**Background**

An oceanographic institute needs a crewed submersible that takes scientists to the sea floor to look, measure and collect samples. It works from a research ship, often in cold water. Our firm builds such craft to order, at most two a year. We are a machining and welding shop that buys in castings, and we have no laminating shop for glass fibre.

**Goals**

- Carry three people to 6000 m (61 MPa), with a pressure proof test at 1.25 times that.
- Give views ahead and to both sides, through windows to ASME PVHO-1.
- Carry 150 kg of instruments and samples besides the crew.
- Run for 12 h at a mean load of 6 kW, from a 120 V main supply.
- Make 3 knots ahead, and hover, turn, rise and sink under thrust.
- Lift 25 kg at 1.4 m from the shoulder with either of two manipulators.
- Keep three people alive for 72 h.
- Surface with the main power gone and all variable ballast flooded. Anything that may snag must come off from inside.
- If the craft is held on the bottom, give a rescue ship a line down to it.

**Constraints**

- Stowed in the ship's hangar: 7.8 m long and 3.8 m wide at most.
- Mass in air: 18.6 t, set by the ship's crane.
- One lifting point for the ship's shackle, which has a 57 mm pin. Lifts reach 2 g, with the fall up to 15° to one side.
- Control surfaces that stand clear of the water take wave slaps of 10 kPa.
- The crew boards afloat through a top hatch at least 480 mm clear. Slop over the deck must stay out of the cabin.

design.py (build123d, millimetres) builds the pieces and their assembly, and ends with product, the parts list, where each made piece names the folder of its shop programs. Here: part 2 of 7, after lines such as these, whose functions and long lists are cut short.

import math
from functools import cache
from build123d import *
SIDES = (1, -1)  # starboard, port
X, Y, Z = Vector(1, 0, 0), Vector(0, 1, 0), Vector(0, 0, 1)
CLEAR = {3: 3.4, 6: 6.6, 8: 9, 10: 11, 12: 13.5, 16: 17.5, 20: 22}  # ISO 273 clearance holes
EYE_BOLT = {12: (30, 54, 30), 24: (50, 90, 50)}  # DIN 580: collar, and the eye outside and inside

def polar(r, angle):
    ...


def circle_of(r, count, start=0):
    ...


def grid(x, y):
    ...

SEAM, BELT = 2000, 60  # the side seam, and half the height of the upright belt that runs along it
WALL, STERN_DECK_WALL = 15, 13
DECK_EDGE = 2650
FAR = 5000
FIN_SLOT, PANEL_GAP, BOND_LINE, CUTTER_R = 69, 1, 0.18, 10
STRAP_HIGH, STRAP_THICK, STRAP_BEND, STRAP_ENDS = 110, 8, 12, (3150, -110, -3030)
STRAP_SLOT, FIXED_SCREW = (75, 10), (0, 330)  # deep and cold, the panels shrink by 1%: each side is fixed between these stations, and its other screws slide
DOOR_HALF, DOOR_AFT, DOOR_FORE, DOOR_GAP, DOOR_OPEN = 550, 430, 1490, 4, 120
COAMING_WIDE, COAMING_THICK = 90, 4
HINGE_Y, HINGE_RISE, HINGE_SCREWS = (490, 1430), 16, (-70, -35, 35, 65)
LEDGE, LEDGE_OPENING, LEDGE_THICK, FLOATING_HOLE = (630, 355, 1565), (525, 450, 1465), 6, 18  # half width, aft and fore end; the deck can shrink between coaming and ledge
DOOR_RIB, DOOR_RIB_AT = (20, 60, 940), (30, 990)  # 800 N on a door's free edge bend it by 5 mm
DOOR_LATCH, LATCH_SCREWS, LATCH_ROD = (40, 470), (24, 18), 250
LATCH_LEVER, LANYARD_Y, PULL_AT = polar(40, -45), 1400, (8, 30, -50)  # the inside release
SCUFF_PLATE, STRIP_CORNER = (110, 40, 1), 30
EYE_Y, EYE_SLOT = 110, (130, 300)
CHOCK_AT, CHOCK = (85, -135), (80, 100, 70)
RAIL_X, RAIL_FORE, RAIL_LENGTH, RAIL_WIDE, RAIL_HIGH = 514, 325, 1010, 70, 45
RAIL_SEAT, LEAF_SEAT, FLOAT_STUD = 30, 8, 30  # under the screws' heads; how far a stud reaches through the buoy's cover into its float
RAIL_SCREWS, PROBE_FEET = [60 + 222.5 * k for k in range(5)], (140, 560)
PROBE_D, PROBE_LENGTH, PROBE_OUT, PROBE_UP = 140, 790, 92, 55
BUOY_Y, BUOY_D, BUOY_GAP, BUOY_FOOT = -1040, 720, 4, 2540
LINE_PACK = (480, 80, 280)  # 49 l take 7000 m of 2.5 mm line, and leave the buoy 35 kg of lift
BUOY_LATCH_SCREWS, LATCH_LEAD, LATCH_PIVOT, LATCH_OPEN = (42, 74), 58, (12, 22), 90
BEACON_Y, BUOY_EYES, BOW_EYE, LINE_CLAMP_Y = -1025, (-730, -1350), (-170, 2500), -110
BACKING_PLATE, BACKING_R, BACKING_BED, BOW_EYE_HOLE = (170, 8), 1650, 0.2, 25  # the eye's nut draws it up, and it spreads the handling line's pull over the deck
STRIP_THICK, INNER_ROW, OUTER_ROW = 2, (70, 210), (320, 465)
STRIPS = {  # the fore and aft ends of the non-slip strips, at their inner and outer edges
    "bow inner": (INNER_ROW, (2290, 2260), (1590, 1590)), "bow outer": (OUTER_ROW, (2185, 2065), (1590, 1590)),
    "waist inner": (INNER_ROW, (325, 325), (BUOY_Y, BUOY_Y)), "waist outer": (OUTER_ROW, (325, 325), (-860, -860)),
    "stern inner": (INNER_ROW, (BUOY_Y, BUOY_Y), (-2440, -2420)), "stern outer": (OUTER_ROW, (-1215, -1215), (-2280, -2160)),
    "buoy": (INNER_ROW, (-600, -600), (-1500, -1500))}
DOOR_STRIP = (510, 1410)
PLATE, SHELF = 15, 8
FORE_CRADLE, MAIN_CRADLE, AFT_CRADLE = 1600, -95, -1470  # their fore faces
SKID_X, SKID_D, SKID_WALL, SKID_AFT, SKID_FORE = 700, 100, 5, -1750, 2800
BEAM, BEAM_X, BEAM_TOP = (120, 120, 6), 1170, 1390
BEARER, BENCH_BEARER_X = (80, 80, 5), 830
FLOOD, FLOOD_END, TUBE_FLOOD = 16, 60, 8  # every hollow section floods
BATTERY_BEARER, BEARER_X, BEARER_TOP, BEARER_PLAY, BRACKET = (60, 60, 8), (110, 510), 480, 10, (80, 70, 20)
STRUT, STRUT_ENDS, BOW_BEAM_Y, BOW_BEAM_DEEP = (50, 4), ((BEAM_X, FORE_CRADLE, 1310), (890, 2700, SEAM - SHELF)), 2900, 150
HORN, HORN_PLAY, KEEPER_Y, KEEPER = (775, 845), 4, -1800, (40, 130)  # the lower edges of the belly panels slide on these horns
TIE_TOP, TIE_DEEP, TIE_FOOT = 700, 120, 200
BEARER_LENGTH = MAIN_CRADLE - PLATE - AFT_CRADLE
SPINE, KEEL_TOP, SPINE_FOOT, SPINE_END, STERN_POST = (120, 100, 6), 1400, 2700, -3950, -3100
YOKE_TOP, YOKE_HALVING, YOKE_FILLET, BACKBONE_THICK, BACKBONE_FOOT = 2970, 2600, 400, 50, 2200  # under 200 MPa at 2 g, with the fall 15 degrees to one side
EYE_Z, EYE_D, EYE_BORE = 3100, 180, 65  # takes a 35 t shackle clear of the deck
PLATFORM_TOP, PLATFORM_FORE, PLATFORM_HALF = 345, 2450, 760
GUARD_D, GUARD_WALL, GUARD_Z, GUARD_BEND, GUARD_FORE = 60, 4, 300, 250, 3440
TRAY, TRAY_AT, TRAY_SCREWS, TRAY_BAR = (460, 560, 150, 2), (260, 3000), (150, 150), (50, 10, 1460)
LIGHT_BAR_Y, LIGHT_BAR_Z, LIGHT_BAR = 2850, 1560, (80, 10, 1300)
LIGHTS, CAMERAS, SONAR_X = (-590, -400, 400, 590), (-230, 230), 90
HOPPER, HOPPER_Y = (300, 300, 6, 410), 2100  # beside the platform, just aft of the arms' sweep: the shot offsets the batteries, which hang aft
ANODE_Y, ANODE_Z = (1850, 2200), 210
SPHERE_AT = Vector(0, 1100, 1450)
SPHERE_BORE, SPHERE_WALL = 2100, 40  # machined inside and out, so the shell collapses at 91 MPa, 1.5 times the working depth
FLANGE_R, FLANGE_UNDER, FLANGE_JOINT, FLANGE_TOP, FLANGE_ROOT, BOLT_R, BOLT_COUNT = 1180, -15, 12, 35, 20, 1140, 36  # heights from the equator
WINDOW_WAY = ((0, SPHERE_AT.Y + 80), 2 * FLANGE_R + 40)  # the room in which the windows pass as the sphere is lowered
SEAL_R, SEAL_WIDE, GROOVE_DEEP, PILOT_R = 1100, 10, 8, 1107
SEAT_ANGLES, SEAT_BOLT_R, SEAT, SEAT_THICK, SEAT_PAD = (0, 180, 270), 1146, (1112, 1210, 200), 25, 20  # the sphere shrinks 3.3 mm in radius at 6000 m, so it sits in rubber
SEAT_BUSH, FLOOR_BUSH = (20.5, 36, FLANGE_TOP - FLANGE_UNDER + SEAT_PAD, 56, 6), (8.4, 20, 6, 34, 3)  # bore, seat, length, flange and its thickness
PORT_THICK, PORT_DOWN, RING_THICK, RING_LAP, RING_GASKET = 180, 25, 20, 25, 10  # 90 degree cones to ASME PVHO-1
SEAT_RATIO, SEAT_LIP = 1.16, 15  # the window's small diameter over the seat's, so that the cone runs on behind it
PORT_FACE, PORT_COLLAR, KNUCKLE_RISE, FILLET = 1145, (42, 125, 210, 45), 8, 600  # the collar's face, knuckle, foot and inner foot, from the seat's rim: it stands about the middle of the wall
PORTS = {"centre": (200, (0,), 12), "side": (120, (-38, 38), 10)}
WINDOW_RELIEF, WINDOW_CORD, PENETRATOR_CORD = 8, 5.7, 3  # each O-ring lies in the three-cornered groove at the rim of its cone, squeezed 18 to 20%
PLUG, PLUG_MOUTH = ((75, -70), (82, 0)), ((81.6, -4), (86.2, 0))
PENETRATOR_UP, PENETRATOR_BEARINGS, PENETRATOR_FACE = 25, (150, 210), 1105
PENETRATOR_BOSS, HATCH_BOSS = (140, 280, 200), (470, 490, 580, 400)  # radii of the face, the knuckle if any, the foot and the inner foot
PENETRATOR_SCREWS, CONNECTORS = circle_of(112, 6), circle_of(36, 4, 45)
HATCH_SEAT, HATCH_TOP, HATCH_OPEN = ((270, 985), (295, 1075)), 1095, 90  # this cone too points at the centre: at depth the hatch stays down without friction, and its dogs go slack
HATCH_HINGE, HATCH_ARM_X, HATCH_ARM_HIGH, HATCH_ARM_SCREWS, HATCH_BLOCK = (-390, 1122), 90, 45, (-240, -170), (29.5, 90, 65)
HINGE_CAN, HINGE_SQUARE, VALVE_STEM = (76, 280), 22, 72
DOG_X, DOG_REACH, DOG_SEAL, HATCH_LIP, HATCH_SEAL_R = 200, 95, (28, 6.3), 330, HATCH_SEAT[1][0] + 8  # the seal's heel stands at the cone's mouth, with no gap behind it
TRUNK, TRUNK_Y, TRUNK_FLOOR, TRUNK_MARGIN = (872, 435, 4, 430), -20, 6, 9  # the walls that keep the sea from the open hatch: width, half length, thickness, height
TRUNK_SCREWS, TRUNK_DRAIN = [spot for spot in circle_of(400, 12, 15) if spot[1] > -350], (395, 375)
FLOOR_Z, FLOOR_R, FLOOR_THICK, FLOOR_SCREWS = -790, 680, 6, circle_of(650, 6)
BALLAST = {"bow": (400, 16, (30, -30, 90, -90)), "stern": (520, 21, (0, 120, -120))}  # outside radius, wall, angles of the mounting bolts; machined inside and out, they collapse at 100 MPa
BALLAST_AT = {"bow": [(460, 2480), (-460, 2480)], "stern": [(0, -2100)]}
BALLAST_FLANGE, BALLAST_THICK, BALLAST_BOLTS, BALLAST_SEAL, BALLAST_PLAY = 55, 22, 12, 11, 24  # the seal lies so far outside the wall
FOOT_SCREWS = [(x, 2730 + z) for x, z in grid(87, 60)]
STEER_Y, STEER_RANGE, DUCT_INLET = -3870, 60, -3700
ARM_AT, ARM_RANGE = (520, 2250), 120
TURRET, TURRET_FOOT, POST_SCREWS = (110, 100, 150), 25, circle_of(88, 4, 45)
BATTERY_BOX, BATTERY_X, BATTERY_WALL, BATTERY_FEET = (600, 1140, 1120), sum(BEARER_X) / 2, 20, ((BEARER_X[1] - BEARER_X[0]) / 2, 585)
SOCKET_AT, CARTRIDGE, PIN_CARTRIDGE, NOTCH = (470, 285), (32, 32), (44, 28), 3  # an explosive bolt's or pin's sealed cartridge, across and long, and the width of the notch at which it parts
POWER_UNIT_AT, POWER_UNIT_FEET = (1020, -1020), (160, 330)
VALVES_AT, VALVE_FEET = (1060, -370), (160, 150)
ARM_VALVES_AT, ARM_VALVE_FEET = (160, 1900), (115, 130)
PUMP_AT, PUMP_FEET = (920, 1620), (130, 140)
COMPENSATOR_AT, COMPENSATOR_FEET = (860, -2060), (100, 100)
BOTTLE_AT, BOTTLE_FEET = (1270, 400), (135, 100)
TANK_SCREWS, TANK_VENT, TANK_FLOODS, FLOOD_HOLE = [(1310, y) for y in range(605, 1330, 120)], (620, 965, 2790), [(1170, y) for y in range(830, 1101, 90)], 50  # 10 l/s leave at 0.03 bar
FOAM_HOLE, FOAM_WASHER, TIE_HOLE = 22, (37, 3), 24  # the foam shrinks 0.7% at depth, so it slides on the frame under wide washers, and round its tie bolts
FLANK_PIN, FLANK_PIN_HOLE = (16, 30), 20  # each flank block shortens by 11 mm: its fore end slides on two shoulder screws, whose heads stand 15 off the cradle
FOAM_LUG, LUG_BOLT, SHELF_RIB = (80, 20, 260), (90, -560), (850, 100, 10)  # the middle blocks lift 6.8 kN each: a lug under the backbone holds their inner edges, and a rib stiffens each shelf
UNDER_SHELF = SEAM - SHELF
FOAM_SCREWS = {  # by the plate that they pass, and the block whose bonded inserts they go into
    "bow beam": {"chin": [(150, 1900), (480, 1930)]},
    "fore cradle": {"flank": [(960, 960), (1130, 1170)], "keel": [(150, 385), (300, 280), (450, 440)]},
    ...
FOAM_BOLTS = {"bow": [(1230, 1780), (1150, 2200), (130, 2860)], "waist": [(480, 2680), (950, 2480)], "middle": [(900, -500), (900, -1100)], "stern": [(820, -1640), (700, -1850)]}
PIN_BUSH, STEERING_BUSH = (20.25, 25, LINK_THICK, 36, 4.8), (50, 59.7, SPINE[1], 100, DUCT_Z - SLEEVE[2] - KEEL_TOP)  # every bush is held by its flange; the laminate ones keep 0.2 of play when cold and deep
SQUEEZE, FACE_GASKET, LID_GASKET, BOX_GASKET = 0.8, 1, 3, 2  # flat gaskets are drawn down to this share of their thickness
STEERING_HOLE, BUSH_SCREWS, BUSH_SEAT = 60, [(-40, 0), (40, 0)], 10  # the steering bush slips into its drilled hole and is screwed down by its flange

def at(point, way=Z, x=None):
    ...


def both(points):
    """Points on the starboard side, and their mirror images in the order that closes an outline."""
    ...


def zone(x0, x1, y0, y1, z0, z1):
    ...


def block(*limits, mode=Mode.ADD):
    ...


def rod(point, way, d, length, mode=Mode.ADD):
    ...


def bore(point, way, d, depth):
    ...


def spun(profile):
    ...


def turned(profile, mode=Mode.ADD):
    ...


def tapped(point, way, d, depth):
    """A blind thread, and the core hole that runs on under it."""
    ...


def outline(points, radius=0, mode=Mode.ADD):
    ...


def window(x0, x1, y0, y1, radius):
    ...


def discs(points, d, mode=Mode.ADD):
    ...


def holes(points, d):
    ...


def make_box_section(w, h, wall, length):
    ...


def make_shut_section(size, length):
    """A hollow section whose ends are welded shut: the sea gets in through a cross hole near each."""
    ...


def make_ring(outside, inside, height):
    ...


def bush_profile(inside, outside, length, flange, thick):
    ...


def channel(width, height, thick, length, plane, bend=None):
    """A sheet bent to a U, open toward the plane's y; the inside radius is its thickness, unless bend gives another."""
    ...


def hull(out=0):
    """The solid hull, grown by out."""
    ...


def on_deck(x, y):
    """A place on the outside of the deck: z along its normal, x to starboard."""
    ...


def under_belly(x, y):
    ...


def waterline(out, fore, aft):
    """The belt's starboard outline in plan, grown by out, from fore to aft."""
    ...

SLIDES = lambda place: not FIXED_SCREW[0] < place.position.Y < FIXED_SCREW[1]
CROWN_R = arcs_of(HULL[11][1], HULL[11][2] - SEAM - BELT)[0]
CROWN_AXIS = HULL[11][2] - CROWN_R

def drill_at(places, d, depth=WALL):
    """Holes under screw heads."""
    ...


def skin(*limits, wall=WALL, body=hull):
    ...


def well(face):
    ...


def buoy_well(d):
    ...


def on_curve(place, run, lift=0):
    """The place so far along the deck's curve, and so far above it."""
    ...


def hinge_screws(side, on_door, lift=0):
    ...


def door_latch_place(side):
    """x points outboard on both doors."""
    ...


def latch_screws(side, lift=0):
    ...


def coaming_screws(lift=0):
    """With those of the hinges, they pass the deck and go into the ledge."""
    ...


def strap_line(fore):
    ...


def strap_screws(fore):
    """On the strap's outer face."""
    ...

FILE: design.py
def make_strap(fore):
    """The strip behind the side seam that takes both rows of screws."""
    points = [Vector(x, y, SEAM - STRAP_HIGH / 2) for x, y in strap_line(fore)]
    ways = [(b - a).normalized() for a, b in zip(points, points[1:])]

    def face_line(out):
        edges, start = [], points[0] + Z.cross(ways[0]) * out
        for corner, before, after in zip(points[1:], ways, ways[1:]):
            centre = corner - before * STRAP_BEND * math.tan(math.radians(before.get_angle(after) / 2)) - Z.cross(before) * STRAP_BEND
            arc = [centre + Z.cross(way.normalized()) * (STRAP_BEND + out) for way in (before, before + after, after)]
            edges += [Edge.make_line(start, arc[0]), Edge.make_three_point_arc(*arc)]
            start = arc[2]
        return edges + [Edge.make_line(start, points[-1] + Z.cross(ways[-1]) * out)]

    outer, inner = face_line(STRAP_THICK / 2), face_line(-STRAP_THICK / 2)
    ends = [Edge.make_line(outer[k] @ t, inner[k] @ t) for k, t in ((0, 0), (-1, 1))]
    with BuildPart() as strap:
        add(Solid.extrude(Face(Wire(outer + inner + ends)), Z * STRAP_HIGH))
        with BuildSketch(*(Plane(place).offset(1) for place in strap_screws(fore) if SLIDES(place))):
            SlotOverall(*STRAP_SLOT)
        extrude(amount=-STRAP_THICK - 2, mode=Mode.SUBTRACT)
        if fore:
            drill_at([place for place in strap_screws(fore) if not SLIDES(place)], 8, STRAP_THICK)
    return strap.part


# ---------------------------------------------------------------- deck fittings


def crown(lift, fore, aft, place=Pos(0, 0, CROWN_AXIS)):
    """The cylinder that the deck follows amidships."""
    return place * Solid.make_cylinder(CROWN_R + lift, fore - aft, Plane((0, aft, 0), x_dir=-Z, z_dir=Y))


def fit_to_deck(lift=0, fore=300, aft=-300):
    add(crown(lift, fore, aft, Pos(0, 0, -CROWN_R)), mode=Mode.SUBTRACT)


def make_door(side):
    with BuildPart() as door:
        add(crown(0, DOOR_FORE - DOOR_GAP, DOOR_AFT + DOOR_GAP) & zone(DOOR_GAP / 2, DOOR_HALF - DOOR_GAP, -FAR, FAR, SEAM, FAR))
        add(crown(-WALL, FAR, -FAR), mode=Mode.SUBTRACT)
        if side < 0:
            mirror(about=Plane.YZ, mode=Mode.REPLACE)
        drill_at(hinge_screws(side, True) + latch_screws(side), 6)
        drill_at([door_latch_place(side)], 12)
    return door.part


def make_door_rib():
    thick, deep, length = DOOR_RIB
    with BuildPart() as rib:
        block(-thick / 2, thick / 2, -length / 2, length / 2, -deep, 0)
    return rib.part


def arcs_of_frame(inner, outer):
    return [math.degrees(math.asin(x / CROWN_R)) for x in (inner, outer)]


# The two rolled frames: their lower face from the deck, thickness, and the half angle, aft end and fore end of opening and outline
COAMING_FRAME = (0, COAMING_THICK, *zip(arcs_of_frame(DOOR_HALF + 3, DOOR_HALF + COAMING_WIDE), (DOOR_AFT, DOOR_AFT - COAMING_WIDE), (DOOR_FORE, DOOR_FORE + COAMING_WIDE)))
LEDGE_FRAME = (-WALL - LEDGE_THICK, LEDGE_THICK, *zip(arcs_of_frame(LEDGE_OPENING[0], LEDGE[0]), *zip(LEDGE_OPENING[1:], LEDGE[1:])))


def make_frame(size, d):
    lift, thick, opening, outside = size

    def sector(angle, aft, fore, more=0):
        low, high = CROWN_R + lift - more, CROWN_R + lift + thick + more
        return Pos(0, 0, CROWN_AXIS) * Rot(0, -angle, 0) * Solid.revolve(Face(Wire.make_polygon([(0, aft, low), (0, fore, low), (0, fore, high), (0, aft, high)])), 2 * angle, Axis.Y)

    with BuildPart() as frame:
        add(sector(*outside))
        add(sector(*opening, 1), mode=Mode.SUBTRACT)
        drill_at(coaming_screws(lift + thick), d, thick)
    return frame.part


def make_coaming():
    """Lies on the deck, round the doors."""
    return make_frame(COAMING_FRAME, CLEAR[6])


def make_ledge():
    """Lies under the deck, and carries three edges of each door."""
    return make_frame(LEDGE_FRAME, 6)


def leaf_holes(runs, lift, y=0):
    """Screw holes with spot faces in a fitting that lies on the deck's curve."""
    for run in runs:
        seat = Plane(on_curve(Pos(0, y), run, lift))
        bore(seat.origin, seat.z_dir, 12, 30)
        bore(seat.origin, -seat.z_dir, CLEAR[6], 30)


def make_hinge_base():
    stop = [Vector(-HINGE_RISE, run).rotate(Axis.Z, 90 - DOOR_OPEN) for run in (20, 12)]  # the face that the open door lies against
    with BuildPart() as base:
        block(8, 80, -32, 32, -5, 10)
        for y in (26, -11):
            with BuildSketch(Plane.XZ.offset(-y)):
                outline([(6, 4), (16, 4), (5, HINGE_RISE + 4), (-4, HINGE_RISE)])
                discs([(0, HINGE_RISE)], 16)
            extrude(amount=15)
        for y in (32, -26):
            with BuildSketch(Plane.XZ.offset(-y)):
                outline([(6, 4), (16, 4), (10, 28), *((p.X, p.Y + HINGE_RISE) for p in stop), (-4, HINGE_RISE)])
            extrude(amount=6)
        rod((0, -25, HINGE_RISE), Y, 8, 50)
        fit_to_deck(COAMING_THICK)
        leaf_holes(HINGE_SCREWS[2:], LEAF_SEAT)
    return base.part


def make_hinge_leaf():
    with BuildPart() as leaf:
        block(-90, -8, -25, 25, -5, HINGE_RISE - 10)
        block(-14, -4, -10.8, 10.8, 2, HINGE_RISE)
        rod((0, -10.8, HINGE_RISE), Y, 16, 21.6)
        bore((0, -20, HINGE_RISE), Y, 8.1, 40)
        fit_to_deck()
        leaf_holes(HINGE_SCREWS[:2], 5)
    return leaf.part


def make_door_latch():
    """Its two posts stop the handle."""
    with BuildPart() as latch:
        block(-36, 36, -14, 32, -5, 12)
        for spot in ((25, -9), (-9, 25)):
            rod((*spot, 12), Z, 6, 10)
        fit_to_deck()
        bore((0, 0, -5), Z, 10.1, 20)
        leaf_holes([k * LATCH_SCREWS[0] for k in SIDES], LEAF_SEAT, LATCH_SCREWS[1])
    return latch.part


TONGUE_TOP = -WALL - LEDGE_THICK - 0.6


def make_latch_handle():
    with BuildPart() as handle:
        turned([(0, TONGUE_TOP - 8), (4, TONGUE_TOP - 8), (4, TONGUE_TOP), (5, TONGUE_TOP), (5, 12.1), (12, 12.1), (12, 28), (0, 28)])
        block(0, 36, -6, 6, 12.1, 24)
        rod((36, 0, 18), X, 8, LATCH_ROD - 54)
        add(Pos(LATCH_ROD, 0, 13) * make_ring(46, 30, 10))
        bore((LATCH_ROD, 0, 0), Z, 30, 30)
    return handle.part


def make_latch_tongue():
    """Reaches aft under the ledge; a lanyard on its lever lets the crew turn it from the hatch."""
    with BuildPart() as tongue:
        block(-10, 10, -36, 10, -8, 0)
        with BuildSketch(Plane.XY.offset(-8)):
            add(SlotCenterPoint(Vector(LATCH_LEVER) / 2, LATCH_LEVER, 12, mode=Mode.PRIVATE))
            holes([LATCH_LEVER], 4)
        extrude(amount=6)
        bore((0, 0, 0), -Z, 8, 8)
    return tongue.part


def tongue_place(side):
    return door_latch_place(side) * Pos(0, 0, TONGUE_TOP) * Rot(0, 0, 90 - 90 * side)


def guide_place(side):
    """On the starboard face of each door's rib, over the hatch's fore edge."""
    return on_deck(side * DOOR_RIB_AT[0], LANYARD_Y) * Pos(DOOR_RIB[0] / 2, 0, -WALL - 20)


def make_lanyard_guide():
    with BuildPart() as guide:
        block(0, 14, -10, 10, -12, 12)
        bore((8, -10, 0), Y, 6, 20)
    return guide.part


def make_lanyard_pull():
    with BuildPart() as pull:
        turned([(1.5, 0), (6, 0), (13, -22), (10, -30), (1.5, -30)])
    return pull.part


def fit_to_stern_deck():
    add(Pos(0, 0, -1.1 * CROWN_R) * Solid.make_cylinder(1.1 * CROWN_R, 100, Plane((0, -50, 0), x_dir=-Z, z_dir=Y)), mode=Mode.SUBTRACT)


def make_buoy_latch():
    """The case holds the solenoid and its sear; the open finger lies against its face."""
    x, z = LATCH_PIVOT
    with BuildPart() as latch:
        with BuildSketch(Plane.XZ):
            outline([(0, -8), (88, -8), (88, 12), (34, z + 12), (0, z + 12)])
        extrude(amount=16, both=True)
        block(0, x + 11, -8, 8, -8, z + 12, mode=Mode.SUBTRACT)
        rod((x, -8, z), Y, 8, 16)
        fit_to_stern_deck()
        leaf_holes(BUOY_LATCH_SCREWS, LEAF_SEAT)
    return latch.part


def make_buoy_finger():
    x, z = LATCH_PIVOT
    with BuildPart() as finger:
        with BuildSketch(Plane.XZ):
            outline([(-110, -8), (0, -8), (x, z), (x - 6, z + 11), (-10, z + 11), (-110, 6)])
            discs([LATCH_PIVOT], 21)
            holes([LATCH_PIVOT], 8.1)
        extrude(amount=7.9, both=True)
        fit_to_stern_deck()
    return finger.part


def make_rail():
    with BuildPart() as rail:
        block(-RAIL_WIDE / 2, RAIL_WIDE / 2, 0, RAIL_HIGH, 0, RAIL_LENGTH)
        for run in RAIL_SCREWS:
            bore((0, 0, run), Y, CLEAR[8], RAIL_HIGH)
            bore((0, RAIL_SEAT, run), Y, 20, RAIL_HIGH)
        for run in PROBE_FEET:
            bore((0, 0, run), Y, 8, RAIL_HIGH)
    return rail.part


def make_probe():
    """The water probe on its three bands, in the rail's own axes."""
    centre, r = (PROBE_OUT, RAIL_HIGH + PROBE_UP), PROBE_D / 2
    with BuildPart() as probe:
        add(Pos(*centre, -20) * spun([(0, 0), (r - 25, 0), (r - 8, 25), (r - 8, 90), (r, 90), (r, PROBE_LENGTH), (r - 6, PROBE_LENGTH), (r - 6, PROBE_LENGTH - 60), (12, PROBE_LENGTH - 60), (12, PROBE_LENGTH - 10), (0, PROBE_LENGTH - 10)]))
        for way in (X, Y):
            rod(Vector(*centre, PROBE_LENGTH - 26) - way * (r - 3), way, 6, PROBE_D - 6)  # the sensor's guard
        for run in (PROBE_FEET[0], sum(PROBE_FEET) / 2 + 40, PROBE_FEET[1]):
            rod((*centre, run - 15), Z, PROBE_D + 16, 30)
        for run in PROBE_FEET:
            block(-20, PROBE_OUT, RAIL_HIGH, RAIL_HIGH + 10, run - 15, run + 15)
            bore((0, RAIL_HIGH, run), Y, CLEAR[8], 10)
    return probe.part


def make_chock():
    wide, length, high = CHOCK
    with BuildPart() as chock:
        with BuildSketch(Plane.XZ):
            outline(both([(wide / 2, 0), (wide / 4, high)]))
        extrude(amount=length / 2, both=True)
        bore((0, 0, 0), Z, CLEAR[8], high)
        bore((0, 0, RAIL_SEAT), Z, 20, high)
    return chock.part


def make_buoy_cover():
    with BuildPart() as cover:
        skin(-BUOY_D, BUOY_D, BUOY_Y - BUOY_D, BUOY_Y + BUOY_D, DECK_EDGE, FAR)
        add(buoy_well(BUOY_D - 2 * BUOY_GAP), mode=Mode.INTERSECT)
        drill_at([on_deck(0, y) for y in (BEACON_Y, *BUOY_EYES)], 12)
    return cover.part


def make_buoy_float():
    with BuildPart() as body:
        rod((0, BUOY_Y, BUOY_FOOT), Z, BUOY_D - 30, 500)
        add(hull(-WALL), mode=Mode.INTERSECT)
        bore((0, BUOY_Y, BUOY_FOOT), Z, LINE_PACK[0] + 0.4, LINE_PACK[2] + 2)
        drill_at([on_deck(0, y) for y in (BEACON_Y, *BUOY_EYES)], 12, FLOAT_STUD + 2)
    return body.part


def make_stud_fitting(profile, stud=12, length=12):
    """A round fitting that stands on its own threaded stud."""
    with BuildPart() as fitting:
        turned([(0, -length), (stud / 2, -length), (stud / 2, 0), *profile])
    return fitting.part


def make_beacon():
    with BuildPart() as beacon:
        add(make_stud_fitting([(28, 0), (28, 3), (48, 8), (48, 25), (26, 32), (26, 120), (16, 126), (16, 175), (0, 175)], length=FLOAT_STUD))
        rod((0, 0, 95), -X, 20, 45)
        rod((-48, 0, 70), Z, 30, 60)  # its pressure switch
    return beacon.part


def make_line_clamp():
    """Holds the buoy's line to the deck until the buoy pulls it out."""
    with BuildPart() as clamp:
        add(make_stud_fitting([(14, 0), (14, 4), (0, 4)], length=WALL))
        block(-36, 36, -24, 24, 4, 22)
        for side in SIDES:
            rod((side * 20, 0, 22), Z, 32, 24)
    return clamp.part


def make_stern_vent():
    with BuildPart() as vent:
        add(make_stud_fitting([(14, 0), (14, 4), (45, 8), (45, 20), (12, 30), (12, 70), (0, 70)], length=WALL))
        rod((-40, 0, 60), X, 16, 80)
    return vent.part


def make_eye_bolt(d, length):
    collar, outside, inside = EYE_BOLT[d]
    with BuildPart() as eye:
        turned([(0, -length), (d / 2, -length), (d / 2, 0), (collar / 2, 0), (collar / 2, d / 2 + 2), (0, d / 2 + 2)])
        rod((0, -d / 2, outside / 2 + 3), Y, outside, d)
        bore((0, -d / 2, outside / 2 + 4), Y, inside, d)
    return eye.part


def make_backing_plate():
    """Rolled to the bow deck; its crown is on z = 0."""
    (size, thick), half = BACKING_PLATE, math.degrees(BACKING_PLATE[0] / 2 / BACKING_R)
    with BuildPart() as plate:
        section = Face(Wire.make_polygon([(0, k * size / 2, BACKING_R - z) for k, z in ((-1, thick), (1, thick), (1, 0), (-1, 0))]))
        add(Pos(0, 0, -BACKING_R) * Rot(0, -half, 0) * Solid.revolve(section, 2 * half, Axis.Y))
        drill_at([Pos()], BOW_EYE_HOLE, thick)
    return plate.part


@cache
def strip_layer():
    limits = zone(0, 600, -2600, 2400, DECK_EDGE, FAR)
    return (hull(STRIP_THICK) & limits) - hull()


def make_strip(name, side):
    (inner, outer), fore, aft = STRIPS[name]
    with BuildPart() as strip:
        add(strip_layer() & well(Face(Wire.make_polygon([(inner, aft[0]), (outer, aft[1]), (outer, fore[1]), (inner, fore[0])]))))
        if name == "buoy":
            add(buoy_well(BUOY_D - 30), mode=Mode.INTERSECT)
        elif name in ("waist inner", "stern inner"):
            add(buoy_well(BUOY_D + 16), mode=Mode.SUBTRACT)
            block(0, CHOCK_AT[0] + CHOCK[0] / 2 + 4, CHOCK_AT[1] - 56, CHOCK_AT[1] + 56, 0, FAR, mode=Mode.SUBTRACT)
        if side < 0:
            mirror(about=Plane.YZ, mode=Mode.REPLACE)
    return strip.part


def make_door_strip(row):
    with BuildPart() as strip:
        with BuildSketch(Plane.XY.offset(DECK_EDGE)):
            outline([(x, y) for x, span in ((row[0], DOOR_STRIP), (min(row[1], 452), DOOR_STRIP[::-1])) for y in span], STRIP_CORNER)
        extrude(amount=500, dir=Z)
        add(crown(STRIP_THICK, FAR, -FAR), mode=Mode.INTERSECT)
        add(crown(0, FAR, -FAR), mode=Mode.SUBTRACT)
    return strip.part


def make_scuff_plate():
    """On the coaming, behind the door latches."""
    wide, length, thick = SCUFF_PLATE
    with BuildPart() as plate:
        add(crown(COAMING_THICK + thick, DOOR_AFT - 5, DOOR_AFT - 5 - length) & zone(-wide / 2, wide / 2, -FAR, FAR, SEAM, FAR))
        add(crown(COAMING_THICK, FAR, -FAR), mode=Mode.SUBTRACT)
    return plate.part


# ---------------------------------------------------------------- frame


def cradle_foot(y, arch=((0, 230), (560, 230))):
    """The leg, up to the horn that lies under the belly panel."""
    root, tip = ((x, round(under_belly(x, y)) - HORN_PLAY) for x in HORN)
    return [*arch, (SKID_X - 70, 60), (SKID_X + 70, 60), (root[0], root[1] - 45), (tip[0], tip[1] - 25), tip, root]


def skid_seats():
    holes([(side * SKID_X, SKID_D / 2) for side in SIDES], SKID_D)


def foam_holes(plate):
    for name, spots in FOAM_SCREWS[plate].items():
        holes([(side * a, b) for a, b in spots for side in SIDES[:1 if plate == "machine shelf" else 2]], FLANK_PIN_HOLE if (plate, name) == ("fore cradle", "flank") else FOAM_HOLE)


def make_fore_cradle():
    with BuildPart() as plate:
        with BuildSketch():
            outline(both(cradle_foot(FORE_CRADLE) + [(HORN[0], 640), (1090, 980), (1310, 1330), (1390, 1600), (1425, SEAM - SHELF), (1290, SEAM - SHELF), (1230, BEAM_TOP), (0, BEAM_TOP)]))
            holes([(0, SPHERE_AT.Z)], 2060)
            holes([(side * 600, 470) for side in SIDES], 120)
            foam_holes("fore cradle")
            skid_seats()
        extrude(amount=PLATE)
    return plate.part


def make_main_cradle():
    with BuildPart() as plate:
        with BuildSketch():
            outline(both(cradle_foot(MAIN_CRADLE) + [(HORN[0], 610), (900, 745), (1100, 990), (1290, 1330), (1310, BEAM_TOP)]))
            for side in SIDES:
                window(side * 80, side * 620, 980, 1260, 100)
                window(side * 200, side * 460, 350, 850, 100)
                holes([(side * SOCKET_AT[0], SOCKET_AT[1])], 24)
            foam_holes("main cradle")
            skid_seats()
        extrude(amount=PLATE)
    return plate.part


def make_yoke():
    """The arch that takes the lifting load down to the main cradle; it is halved into the backbone."""
    with BuildPart() as plate:
        with BuildSketch() as arch:
            outline(both([(0, 2180), (520, 2080), (850, 1760), (820, BEAM_TOP), (1310, BEAM_TOP), (1390, 1700), (1420, SEAM), (1380, 2250), (1220, 2490), (950, 2700), (500, 2895),
                          (BACKBONE_THICK / 2, YOKE_TOP), (BACKBONE_THICK / 2, YOKE_HALVING)]))
            fillet(arch.vertices().filter_by(lambda v: abs(v.X) < 900 and BEAM_TOP + 1 < v.Y < 2200), YOKE_FILLET)
            holes([(side * x, z) for side in SIDES for x, z in ((1130, 1780), (1150, 2250))], 200)
            holes([(side * x, z) for side in SIDES for x, z in FOAM_BOLTS["waist"]], 12)
        extrude(amount=PLATE)
    return plate.part


def make_aft_cradle():
    with BuildPart() as plate:
        with BuildSketch():
            outline(both(cradle_foot(AFT_CRADLE, ((0, 440), (560, 420))) + [(HORN[0], 845), (1000, 1100), (1190, 1400), (1280, 1800), (1292, SEAM - SHELF)]))
            for side in SIDES:
                window(side * 70, side * 720, 790, 1270, 60)
                window(side * 70, side * 740, 1390, 1920, 60)
                window(side * 840, side * 1000, 1430, 1920, 60)
                outline([(side * 800, 980), (side * 1040, 1290), (side * 800, 1290)], 30, Mode.SUBTRACT)
                holes([(side * (PUMP_AT[0] + x), PUMP_AT[1] + z) for x, z in grid(*PUMP_FEET)], 10)
            foam_holes("aft cradle")
            skid_seats()
        extrude(amount=PLATE)
    return plate.part


def make_aft_arch():
    with BuildPart() as plate:
        with BuildSketch():
            outline(both([(1250, SEAM), (1200, 2280), (1000, 2500), (600, 2720), (150, 2830)]))
            for side in SIDES:
                outline([(side * 130, 2100), (side * 1080, 2100), (side * 900, 2420), (side * 500, 2620), (side * 130, 2580)], 50, Mode.SUBTRACT)
            holes(FOOT_SCREWS, 12)
        extrude(amount=PLATE)
    return plate.part


def make_backbone():
    """Runs from the aft arch, straddles the yoke, and ends in the lifting eye."""
    yoke, r = MAIN_CRADLE - PLATE, EYE_D / 2
    with BuildPart() as plate:
        with BuildSketch():
            outline([(AFT_CRADLE, 2400), (-660, BACKBONE_FOOT), (yoke, BACKBONE_FOOT), (yoke, YOKE_HALVING), (MAIN_CRADLE, YOKE_HALVING), (MAIN_CRADLE, 2250), (MAIN_CRADLE + 60, 2250),
                     (EYE_Y + r - 5, EYE_Z - 25), (EYE_Y - r + 5, EYE_Z + 10), (0, 2995), (-400, 2965), (-660, BUOY_FOOT), (AFT_CRADLE, BUOY_FOOT)])
            discs([(EYE_Y, EYE_Z)], EYE_D)
            holes([(EYE_Y, EYE_Z)], EYE_BORE)
            holes([(-350, 2560)], 240)
        extrude(amount=BACKBONE_THICK)
    return plate.part


def shelf_edge(fore, aft):
    """Lies against the strap, clear of the radii of its bends."""
    return waterline(-WALL - STRAP_THICK - 0.08, fore, aft)

def make_bow_shelf():
    with BuildPart() as plate:
        with BuildSketch():
            outline(both(shelf_edge(3130, FORE_CRADLE - PLATE / 2)))
            holes([WINDOW_WAY[0]], WINDOW_WAY[1])
            for side in SIDES:
                centre = BALLAST_AT["bow"][side < 0]
                holes([centre], 2 * BALLAST["bow"][0] + BALLAST_PLAY)
                holes([(centre[0] - y, centre[1] + x) for x, y in ballast_mounts("bow")], CLEAR[12])
                holes([(side * x, y) for x, y in FOAM_BOLTS["bow"][:2]], CLEAR[16])
                holes([(side * x, y) for x, y in FOAM_BOLTS["bow"][2:]], CLEAR[12])
        extrude(amount=SHELF)
    return plate.part


def make_fore_shelf():
    with BuildPart() as plate:
        with BuildSketch():
            outline(shelf_edge(FORE_CRADLE - PLATE / 2 - 0.5, MAIN_CRADLE) + [(1050, MAIN_CRADLE), (1050, FORE_CRADLE - PLATE / 2 - 0.5)])
            holes([(0, SPHERE_AT.Y)], 2 * FLANGE_R + 40)
            holes(TANK_SCREWS, CLEAR[10])
            holes([(BOTTLE_AT[0] + x, BOTTLE_AT[1] + y) for x, y in grid(*BOTTLE_FEET)], 8)
        extrude(amount=SHELF)
    return plate.part


def make_aft_shelf():
    with BuildPart() as plate:
        with BuildSketch():
            outline(shelf_edge(MAIN_CRADLE - PLATE, AFT_CRADLE) + [(780, AFT_CRADLE), (780, MAIN_CRADLE - PLATE)])
            holes(FOAM_BOLTS["middle"], CLEAR[12])
            holes([(1130, y) for y in (-300, -800, -1270)], 220)
        extrude(amount=SHELF)
    return plate.part


def make_shelf_rib():
    """Stands on the aft shelf, from the yoke to the aft arch."""
    _, high, thick = SHELF_RIB
    with BuildPart() as plate:
        with BuildSketch():
            outline([(AFT_CRADLE, SEAM), (MAIN_CRADLE - PLATE, SEAM), (MAIN_CRADLE - PLATE, SEAM + high), (AFT_CRADLE, SEAM + high)])
        extrude(amount=thick)
    return plate.part


def make_stern_shelf():
    centre = BALLAST_AT["stern"][0]
    with BuildPart() as plate:
        with BuildSketch():
            edge = shelf_edge(AFT_CRADLE, STERN_POST + SPINE[1] / 2 + 15)
            outline(both(edge + [(SPINE[0] / 2, STERN_POST + SPINE[1] / 2)]))
            holes([centre], 2 * BALLAST["stern"][0] + BALLAST_PLAY)
            holes([(centre[0] - y, centre[1] + x) for x, y in ballast_mounts("stern")], CLEAR[12])
            holes([(side * x, y) for side in SIDES for x, y in FOAM_BOLTS["stern"]], CLEAR[12])
            holes([(side * COMPENSATOR_AT[0] + x, COMPENSATOR_AT[1] + y) for side in SIDES for x, y in grid(*COMPENSATOR_FEET)], 8)
            holes([(0, -2880)], 200)
            for side in SIDES:
                window(side * 160, side * 480, -2950, -2660, 60)
                window(side * 900, side * 1150, -1880, -1540, 60)
        extrude(amount=SHELF)
    return plate.part


def make_machine_shelf():
    with BuildPart() as plate:
        with BuildSketch():
            outline([(770, AFT_CRADLE), (1185, AFT_CRADLE), (1295, -700), (1295, MAIN_CRADLE - PLATE), (770, MAIN_CRADLE - PLATE)])
            holes([(POWER_UNIT_AT[0] + x, POWER_UNIT_AT[1] + y) for x, y in grid(*POWER_UNIT_FEET)], 10)
            holes([(VALVES_AT[0] + x, VALVES_AT[1] + y) for x, y in grid(*VALVE_FEET)], 10)
            for (x, y), (wide, long) in ((POWER_UNIT_AT, POWER_UNIT_FEET), (VALVES_AT, VALVE_FEET)):
                window(x - wide + 35, x + wide - 35, y - long + 35, y + long - 35, 40)
            foam_holes("machine shelf")
        extrude(amount=10)
    return plate.part


def make_tie(high_end, low_end):
    """With the skid and the main cradle it makes a truss, which carries bow and stern when the craft hangs from its eye."""
    with BuildPart() as plate:
        with BuildSketch():
            outline([(high_end, TIE_TOP), (high_end, TIE_TOP - TIE_DEEP), (low_end + math.copysign(TIE_FOOT, high_end - low_end), SKID_D), (low_end, SKID_D), (low_end, SKID_D + TIE_DEEP)])
        extrude(amount=PLATE)
    return plate.part


def make_fore_tie():
    return make_tie(MAIN_CRADLE, FORE_CRADLE - PLATE)


def make_aft_tie():
    return make_tie(MAIN_CRADLE - PLATE, AFT_CRADLE)


def make_skid():
    with BuildPart() as skid:
        add(make_ring(SKID_D, SKID_D - 2 * SKID_WALL, SKID_FORE - SKID_AFT))
    return skid.part


def make_main_beam():
    return make_shut_section(BEAM, FORE_CRADLE - PLATE - MAIN_CRADLE)


def make_shelf_bearer():
    return make_shut_section(BEARER, BEARER_LENGTH)


HANGER_Y = (BEARER_LENGTH - BRACKET[1]) / 2  # the release bolts, from the battery's middle


def make_battery_bearer():
    """Hangs under two brackets, and drops with its battery."""
    middle, (_, high, wall) = BEARER_LENGTH / 2 - BEARER_PLAY, BATTERY_BEARER
    with BuildPart() as bearer:
        add(make_box_section(*BATTERY_BEARER, 2 * middle))
        for k in SIDES:
            bore((0, high / 2, middle + k * BATTERY_FEET[1]), -Y, 8, wall)
            bore((0, high / 2, middle + k * HANGER_Y), -Y, CLEAR[12], high)
    return bearer.part


def make_bracket():
    with BuildPart() as plate:
        with BuildSketch():
            Rectangle(*BRACKET[:2])
            holes([(0, 0)], 12)
        extrude(amount=BRACKET[2])
    return plate.part


def strut_place(side):
    """z runs from the fore cradle up to the bow shelf, and x points upward."""
    foot, head = (Vector(side * x, y, z) for x, y, z in STRUT_ENDS)
    way = (head - foot).normalized()
    return at(foot, way, Z - way * way.Z)


def make_strut(side):
    (d, wall), length = STRUT, (Vector(STRUT_ENDS[1]) - Vector(STRUT_ENDS[0])).length
    with BuildPart() as tube:
        add(Pos(0, 0, -d) * make_ring(d, d - 2 * wall, length + 3 * d))
        add(strut_place(side).inverse() * zone(-FAR, FAR, FORE_CRADLE, FAR, 0, UNDER_SHELF), mode=Mode.INTERSECT)
        for z in (2 * FLOOD_END, length - 2 * FLOOD_END):
            bore((-d, 0, z), X, TUBE_FLOOD, 2 * d)
    return tube.part


def make_bow_beam():
    """Stands under the bow shelf, from strap to strap."""
    half = shelf_edge(BOW_BEAM_Y + SHELF, BOW_BEAM_Y)[0][0]
    with BuildPart() as plate:
        with BuildSketch():
            outline(both([(half - 180, UNDER_SHELF - BOW_BEAM_DEEP), (half, SEAM - STRAP_HIGH / 2), (half, UNDER_SHELF)]))
            foam_holes("bow beam")
        extrude(amount=SHELF)
    return plate.part


def make_keeper():
    """Hangs from the keel beam, with a horn under each tail belly."""
    (stem, tip), z = KEEPER, round(under_belly(FIN_SLOT, KEEPER_Y)) - 2 * HORN_PLAY
    with BuildPart() as plate:
        with BuildSketch():
            outline(both([(stem, z - 35), (tip, z - 20), (tip, z), (stem, z), (stem, KEEL_TOP - SPINE[1])]))
        extrude(amount=SHELF)
    return plate.part


def make_keel_beam():
    """Runs aft from the aft cradle, and carries the duct's lower bush."""
    start = AFT_CRADLE - PLATE
    with BuildPart() as beam:
        add(make_box_section(*SPINE, start - SPINE_END))
        bore((0, -SPINE[1], start - STEER_Y), Y, STEERING_HOLE, 2 * SPINE[1])
        for x, _ in BUSH_SCREWS:
            bore((x, SPINE[1] / 2, start - STEER_Y), -Y, 6, SPINE[2])
    return beam.part


def make_steering_bush():
    with BuildPart() as bush:
        turned(bush_profile(*STEERING_BUSH))
        for spot in BUSH_SCREWS:
            bore((*spot, 0), Z, CLEAR[6], BUSH_SEAT)
            bore((*spot, BUSH_SEAT), Z, 11, STEERING_BUSH[4])
    return bush.part


def make_stern_post():
    return make_shut_section(SPINE, SPINE_FOOT - 12 - KEEL_TOP)


POST_CAP_SCREWS = [(x, STERN_POST + y) for x, y in grid(28, 76) + grid(28, 98)]


def make_post_cap():
    with BuildPart() as plate:
        with BuildSketch():
            with Locations((0, STERN_POST)):
                RectangleRounded(SPINE[0] - 4, 220, 8)
            holes(POST_CAP_SCREWS, CLEAR[6])
            holes([(0, STERN_POST)], 40)
        extrude(amount=12)
    return plate.part


def make_sphere_seat(thick=SEAT_THICK, d=20):
    """The plate that is welded to the frame, and the rubber pad on it."""
    inner, outer, half = SEAT
    with BuildPart() as plate:
        with BuildSketch():
            outline([(inner, -half), (outer, -half), (outer, half), (inner, half)], 15)
            holes(SEAT_BOLTS[:2], d)
        extrude(amount=thick)
    return plate.part


def make_girder():
    top = PLATFORM_TOP - PLATE
    with BuildPart() as plate:
        with BuildSketch():
            outline([(FORE_CRADLE, SKID_D), (SKID_FORE - 50, SKID_D), (SKID_FORE + 100, GUARD_Z - GUARD_D / 2), (PLATFORM_FORE, GUARD_Z - GUARD_D / 2), (PLATFORM_FORE, top), (FORE_CRADLE, top)])
            holes([(y + k * 110, ANODE_Z) for y in ANODE_Y for k in SIDES], 10)
        extrude(amount=PLATE)
    return plate.part


def make_platform():
    """Carries both arms and their valve packs."""
    with BuildPart() as plate:
        with BuildSketch():
            outline(both([(PLATFORM_HALF, FORE_CRADLE), (PLATFORM_HALF, PLATFORM_FORE)]))
            window(-330, 330, 2150, 2370, 40)
            window(-420, 420, 1650, 1720, 30)
            for side in SIDES:
                holes([(side * ARM_AT[0] + x, ARM_AT[1] + y) for x, y in POST_SCREWS], CLEAR[12])
                holes([(side * ARM_VALVES_AT[0] + x, ARM_VALVES_AT[1] + y) for x, y in grid(*ARM_VALVE_FEET)], 10)
            foam_holes("platform")
        extrude(amount=PLATE)
    return plate.part


GUARD_PATH = [(SKID_X, PLATFORM_FORE + 10), (SKID_X, GUARD_FORE), (-SKID_X, GUARD_FORE), (-SKID_X, PLATFORM_FORE + 10)]


def make_bow_guard():
    with BuildPart() as guard:
        with BuildLine():
            FilletPolyline(*GUARD_PATH, radius=GUARD_BEND)
        with BuildSketch(Plane((*GUARD_PATH[0], 0), z_dir=Y)):
            Circle(GUARD_D / 2)
            Circle(GUARD_D / 2 - GUARD_WALL, mode=Mode.SUBTRACT)
        sweep()
    return guard.part


def make_flat_bar(size, spots, d):
    """Lies along x, with its underside on z = 0."""
    wide, thick, length = size
    with BuildPart() as bar:
        block(-length / 2, length / 2, -wide / 2, wide / 2, 0, thick)
        for x in spots:
            bore((x, 0, 0), Z, d, thick)
    return bar.part


def make_tray_bar():
    return make_flat_bar(TRAY_BAR, [side * TRAY_AT[0] + k * TRAY_SCREWS[0] for side in SIDES for k in SIDES], 8)


def make_light_bar():
    return make_flat_bar(LIGHT_BAR, (*LIGHTS, *CAMERAS, SONAR_X), CLEAR[10])


def make_foam_lug():
    return make_flat_bar(FOAM_LUG, [side * LUG_BOLT[0] for side in SIDES], 12)


def make_light_hanger():
    with BuildPart() as plate:
        with BuildSketch():
            outline([(LIGHT_BAR_Y - 40, LIGHT_BAR_Z + LIGHT_BAR[1]), (LIGHT_BAR_Y + 40, LIGHT_BAR_Z + LIGHT_BAR[1]), (BOW_BEAM_Y, UNDER_SHELF - BOW_BEAM_DEEP), (BOW_BEAM_Y, UNDER_SHELF), (LIGHT_BAR_Y - 100, UNDER_SHELF)])
            holes([(LIGHT_BAR_Y - 15, 1850)], 60)
        extrude(amount=PLATE)
    return plate.part


TRAY_DRAINS = [(x, y) for x in (-75, 75) for y in (-200, -70, 70, 200)]


def make_tray():
    wide, length, high, thick = TRAY
    with BuildPart() as tray:
        add(channel(wide, high, thick, length - 6 * thick, Plane.XZ))
        add(channel(length, high, thick, wide - 6 * thick, Plane.YZ))
        for spots, d in ((grid(*TRAY_SCREWS), CLEAR[8]), (TRAY_DRAINS, 30)):
            for spot in spots:
                bore((*spot, 0), Z, d, thick)
    return tray.part


def make_hopper():
    return make_box_section(*HOPPER)


def make_hopper_floor():
    with BuildPart() as plate:
        with BuildSketch():
            RectangleRounded(HOPPER[0], HOPPER[1], 2 * HOPPER[2])
            holes([(0, 0)], 60)
            holes(grid(60, 60), 10)
        extrude(amount=PLATE)
    return plate.part


# ---------------------------------------------------------------- crew sphere


INSIDE, OUTSIDE = SPHERE_BORE / 2, SPHERE_BORE / 2 + SPHERE_WALL


def on_sphere(radius, r, rise=0):
    """The point of a meridian that lies r from the axis."""
    return r, math.sqrt(radius ** 2 - r ** 2) + rise


def blend(lip, radius, r):
    """The arc from a seat's lip to the inside of its sphere, which it meets at 3 degrees."""
    foot = Vector(*on_sphere(radius, r))
    chord = foot - Vector(*lip)
    return foot.X, foot.Y, -chord.length / 2 / math.sin(math.atan2(chord.Y, chord.X) + math.asin(r / radius) - math.radians(3))


def flanged_dome(radius, rim, top, root):
    """From the flange's outer corner, over its root, to the pole."""
    heel, toe = (on_sphere(radius, z)[::-1] for z in (top + root, top + 3.5 * root))
    return [(rim, top), (radius + root, top), (heel[0] + root / 5, heel[1]), toe, (0, radius, radius)]


def spigot(stock=0):
    """The upper half's joint, outside the land that bears: the seal's rebate, the pilot and the flange's face. Stock lies on every face that is ground."""
    wall, pilot = SEAL_R - 7 + stock, PILOT_R - 0.2 + stock
    return [(wall, -stock), (wall, GROOVE_DEEP - stock), (pilot, GROOVE_DEEP - stock), (pilot, FLANGE_JOINT - stock), (FLANGE_R + stock, FLANGE_JOINT - stock)]


def socket(stock=0):
    """The lower half's joint: the land, and the rim that centres the spigot and closes the seal's groove."""
    return [(INSIDE - stock, stock), (PILOT_R - stock, stock), (PILOT_R - stock, FLANGE_JOINT + stock + 1)]


def toward(bearing, rise):
    """The sphere's centre, with z pointing so many degrees to starboard of the bow and so many up."""
    return Rot(0, 0, -bearing) * Rot(rise - 90, 0, 0)


def port_sizes(name):
    """Inner and outer radius of the window, and how far its seat runs on behind it."""
    inner = PORTS[name][0] / 2
    return inner, inner + PORT_THICK, round(inner - inner / SEAT_RATIO)


def port_places(name):
    return [toward(bearing, -PORT_DOWN) * Pos(0, 0, PORT_FACE) for bearing in PORTS[name][1]]


def port_screws(name):
    return circle_of(port_sizes(name)[1] + 22, PORTS[name][2], 180 / PORTS[name][2])


def penetrator_places():
    return [toward(bearing, PENETRATOR_UP) * Pos(0, 0, PENETRATOR_FACE) for bearing in PENETRATOR_BEARINGS]


SEAT_BOLTS = [polar(SEAT_BOLT_R, a + k) for a in SEAT_ANGLES for k in (-5, 5)]


def port_seat(name):
    """The ground cone, from its throat to its rim."""
    inner, wide, run = port_sizes(name)
    return [(inner - run, -PORT_THICK - run), (wide, 0)]


def seat_cone(cone, stock=0, over=2):
    """A conical seat's line, run on so far past both of its ends."""
    (throat, low), (mouth, high) = cone
    slope = (mouth - throat) / (high - low)
    less = stock * math.hypot(1, slope)
    return [(throat - over * slope - less, low - over), (mouth + over * slope - less, high + over)]


def seat_room(cone, stock=0):
    throat, mouth = seat_cone(cone, stock, stock + 2)
    return spun([(0, throat[1]), throat, mouth, (0, mouth[1])])


def inner_boss(lip, r):
    """From the sphere's centre: the metal that a seat adds inside the wall."""
    return spun([(0, lip[1]), lip, blend(lip, INSIDE, r), (r, OUTSIDE), (0, OUTSIDE)])


def collar(face, high, knuckle, foot, stock):
    """From the sphere's centre: the metal that a seat adds outside the wall. It runs out of the shell in a fillet."""
    toe = on_sphere(OUTSIDE, foot + 10, -2)
    r, z = knuckle or toe
    edge = (face - stock * (r - face) / (high - z), high + stock)
    flank = [(*knuckle, -FILLET), edge] if knuckle else [edge]
    return spun([(0, toe[1]), toe, *flank, (0, high + stock)])


def lower_outside(stock=0):
    """The lower shell from its flange to its pole, drawn dome up."""
    return flanged_dome(OUTSIDE + stock, FLANGE_R + stock, stock - FLANGE_UNDER, FLANGE_ROOT)


def lower_inside(stock=0):
    """From the equator to the pole, drawn dome up, with the ledge that the floor lies on."""
    r, ledge, step = INSIDE - stock, FLOOR_R - 60, -FLOOR_Z - stock
    return [(r, 0), (on_sphere(r, step)[1], step, r), (ledge - stock, step), on_sphere(r, ledge - 4 - stock), (0, r, r)]


def lower_shell(stock=0):
    """The lower hemisphere's outside, and the room that the core leaves in it."""
    down = lambda profile: spun([(r, -z, *(-radius for radius in arc)) for r, z, *arc in profile])
    outer = down([(0, -FLANGE_JOINT - stock), (FLANGE_R + stock, -FLANGE_JOINT - stock), *lower_outside(stock)])
    room = down([(0, -FLANGE_JOINT - stock - 1), *((r, -z) for r, z in socket(stock)[::-1]), *lower_inside(stock)])
    return outer, room


def lower_casting(outer, room, stock=0):
    """The shell with its window seats."""
    face, knuckle, foot, inner_foot = PORT_COLLAR
    collars, bosses, seats = [], [], []
    for name in PORTS:
        (throat, low), (wide, _) = port_seat(name)
        for place in port_places(name):
            centred = place * Pos(0, 0, -PORT_FACE)
            collars.append(centred * collar(wide + face, PORT_FACE, on_sphere(OUTSIDE, wide + knuckle, KNUCKLE_RISE), wide + foot, stock))
            bosses.append(centred * inner_boss((throat + SEAT_LIP, PORT_FACE + low), wide + inner_foot))
            seats.append(place * seat_room(port_seat(name), stock))
    return outer.fuse(*collars) & zone(-FAR, FAR, -FAR, FAR, -FAR, FLANGE_JOINT + stock), room.cut(*bosses).fuse(*seats)


def make_lower_hemisphere():
    outer, room = lower_casting(*lower_shell())
    with BuildPart() as shell:
        add(outer)
        add(room, mode=Mode.SUBTRACT)
        for spots, d in ((circle_of(BOLT_R, BOLT_COUNT), 16), (SEAT_BOLTS, SEAT_BUSH[1])):
            drill_at([Pos(*spot, FLANGE_JOINT) for spot in spots], d, FLANGE_JOINT - FLANGE_UNDER)
        for name in PORTS:
            for seat in (Plane(place * Pos(*spot)) for place in port_places(name) for spot in port_screws(name)):
                tapped(seat.origin, -seat.z_dir, 12, 20)
        for spot in FLOOR_SCREWS:
            tapped((*spot, FLOOR_Z), -Z, 8, 16)
    return shell.part


def upper_outside(stock=0):
    """The upper shell from its flange to the hatch's boss."""
    r, (face, knuckle, foot, _) = OUTSIDE + stock, HATCH_BOSS
    return [*flanged_dome(r, FLANGE_R - 0.5 + 0.9 * stock, FLANGE_TOP + stock, FLANGE_ROOT)[:-1], (*on_sphere(r, foot), r), (*on_sphere(r, knuckle, 1.5 * KNUCKLE_RISE), -FILLET), (face + stock, HATCH_SEAT[1][1] + stock)]


def upper_inside(stock=0):
    """From the equator to the lip that the dogs ride on."""
    r, (throat, low) = INSIDE - stock, HATCH_SEAT[0]
    lip = (throat + 2 * SEAT_LIP - stock, low - stock)
    *toe, radius = blend(lip, r, HATCH_BOSS[3])
    return [(r, 0), (*toe, r), (*lip, -radius)]


def upper_shell(stock=0):
    (_, low), (_, high) = HATCH_SEAT
    outer = spun([(0, -stock), *spigot(stock), *upper_outside(stock), (0, high + stock)])
    room = spun([(0, -stock - 1), (INSIDE - stock, -stock - 1), *upper_inside(stock), (0, low - stock)])
    return outer, room


def upper_casting(outer, room, stock=0):
    """The shell with its hatch and penetrator seats."""
    centres = [place * Pos(0, 0, -PENETRATOR_FACE) for place in penetrator_places()]
    collars = [centre * collar(PENETRATOR_BOSS[0], PENETRATOR_FACE, None, PENETRATOR_BOSS[1], stock) for centre in centres]
    bosses = [centre * inner_boss((PLUG[0][0] + SEAT_LIP, PENETRATOR_FACE + PLUG[0][1]), PENETRATOR_BOSS[2]) for centre in centres]
    seats = [place * (seat_room(PLUG, stock) + seat_room(PLUG_MOUTH, stock)) for place in penetrator_places()]
    return outer.fuse(*collars), room.cut(*bosses).fuse(seat_room(HATCH_SEAT, stock), *seats)


HATCH_BLOCK_SCREWS = [(side * (HATCH_ARM_X + 35), HATCH_HINGE[0] + k * 33) for side in SIDES for k in SIDES]
TRUNK_SOLE = HATCH_SEAT[1][1] + SQUEEZE * FACE_GASKET + TRUNK_FLOOR


def make_upper_hemisphere():
    outer, room = upper_casting(*upper_shell())
    with BuildPart() as shell:
        add(outer)
        add(room, mode=Mode.SUBTRACT)
        for spots, d in ((circle_of(BOLT_R, BOLT_COUNT), CLEAR[16]), (SEAT_BOLTS, SEAT_BUSH[1])):
            drill_at([Pos(*spot, FLANGE_TOP) for spot in spots], d, FLANGE_TOP - FLANGE_JOINT)
        for seat in (Plane(place * Pos(*spot)) for place in penetrator_places() for spot in PENETRATOR_SCREWS):
            tapped(seat.origin, -seat.z_dir, 10, 18)
        for spot in HATCH_BLOCK_SCREWS + TRUNK_SCREWS:
            tapped((*spot, HATCH_SEAT[1][1]), -Z, 10, 22)
    return shell.part


def make_window(name):
    inner, wide, _ = port_sizes(name)
    with BuildPart() as cone:
        turned([(0, -PORT_THICK), (inner, -PORT_THICK), (wide - WINDOW_RELIEF, -WINDOW_RELIEF), (wide - WINDOW_RELIEF, 0), (0, 0)])
    return cone.part


def make_window_ring(name, thick=RING_THICK):
    """The steel ring, and the rubber one under it that keeps the window pressed into its seat."""
    wide = port_sizes(name)[1]
    with BuildPart() as ring:
        with BuildSketch():
            Circle(wide + PORT_COLLAR[0])
            holes([(0, 0)], 2 * (wide - RING_LAP))
            holes(port_screws(name), CLEAR[12])
        extrude(amount=thick)
    return ring.part


def penetrator_profile(stock=0):
    (tip, low), (root, _) = PLUG
    return [(0, low), (tip + stock, low), (root + stock, -stock), (130, -stock), (130, 14), (129 - stock, 15 + stock), (0, 15 + stock)]


def make_penetrator():
    with BuildPart() as plug:
        turned(penetrator_profile())
        drill_at([Pos(*spot, 15) for spot in PENETRATOR_SCREWS], CLEAR[10], 15)
        for spot in CONNECTORS:
            tapped((*spot, 15), -Z, 24, 24)
            bore((*spot, 15), -Z, 16, 100)
    return plug.part


def make_connector():
    with BuildPart() as body:
        turned([(0, -110), (7.5, -110), (7.5, -20), (12, -20), (12, 0), (19, 0), (19, 14), (15, 14), (15, 70), (0, 70)])
    return body.part


def hatch_rim(stock=0):
    """A plug on the seat's cone, and the rebate for its seal in the lip that laps the boss."""
    high, wall = HATCH_SEAT[1][1] - stock, HATCH_SEAL_R - 7 + stock
    (throat, low), (mouth, top) = seat_cone(HATCH_SEAT, -stock, 0)
    on_cone = lambda z: (throat + (mouth - throat) * (z - low) / (top - low), z)
    return [on_cone(low - stock), on_cone(high), (wall, high + GROOVE_DEEP), (HATCH_LIP - 1 + stock, high + GROOVE_DEEP)]


def hatch_casting(stock=0):
    low = HATCH_SEAT[0][1]
    return spun([(0, low + 45), (110, low + 40), (150 + stock, low - stock), *hatch_rim(stock), (HATCH_LIP + stock, HATCH_TOP + stock), (0, HATCH_TOP + stock)])


def make_hatch():
    with BuildPart() as hatch:
        add(hatch_casting())
        for side in SIDES:
            bore((side * DOG_X, 0, HATCH_TOP), -Z, 20, 200)
            bore((side * DOG_X, 0, HATCH_TOP), -Z, *DOG_SEAL)
            for y in HATCH_ARM_SCREWS:
                tapped((side * (HATCH_ARM_X + 10), y, HATCH_TOP), -Z, 10, 18)
        tapped((0, 0, HATCH_TOP), -Z, 24, 24)  # for the equalising valve
        bore((0, 0, HATCH_TOP), -Z, 16, 100)
    return hatch.part


def make_cabin_valve():
    """Its ported head stands on the hatch, and its hollow stem reaches into the cabin."""
    with BuildPart() as valve:
        turned([(3, -VALVE_STEM - 12), (6, -VALVE_STEM - 12), (6, -VALVE_STEM), (7.5, -VALVE_STEM), (7.5, -20), (12, -20), (12, 0), (21, 0), (21, 30), (16, 38), (0, 38), (0, 26), (3, 26)])
        bore((-25, 0, 20), X, 5, 50)
    return valve.part


def make_valve_knob():
    with BuildPart() as knob:
        turned([(3, -30), (22, -30), (25, -27), (25, -18), (12, -14), (12, 0), (6, 0), (6, -14), (3, -14)])
    return knob.part


def make_hatch_arm():
    """Its heel meets the trunk's floor when the hatch stands upright."""
    y, z = HATCH_HINGE
    heel, top = z - TRUNK_SOLE, HATCH_TOP + HATCH_ARM_HIGH
    with BuildPart() as arm:
        with BuildSketch():
            outline([(y - heel, top), (y - heel, z + 2), (y - 15, HATCH_TOP), (-150, HATCH_TOP), (-150, top)])
            discs([(y, z)], 60)
            with Locations((y, z)):
                RectangleRounded(HINGE_SQUARE + 0.3, HINGE_SQUARE + 0.3, 2, mode=Mode.SUBTRACT)
        extrude(amount=20)
        for spot in HATCH_ARM_SCREWS:
            bore((spot, HATCH_TOP, 10), Y, CLEAR[10], HATCH_ARM_HIGH)
    return arm.part
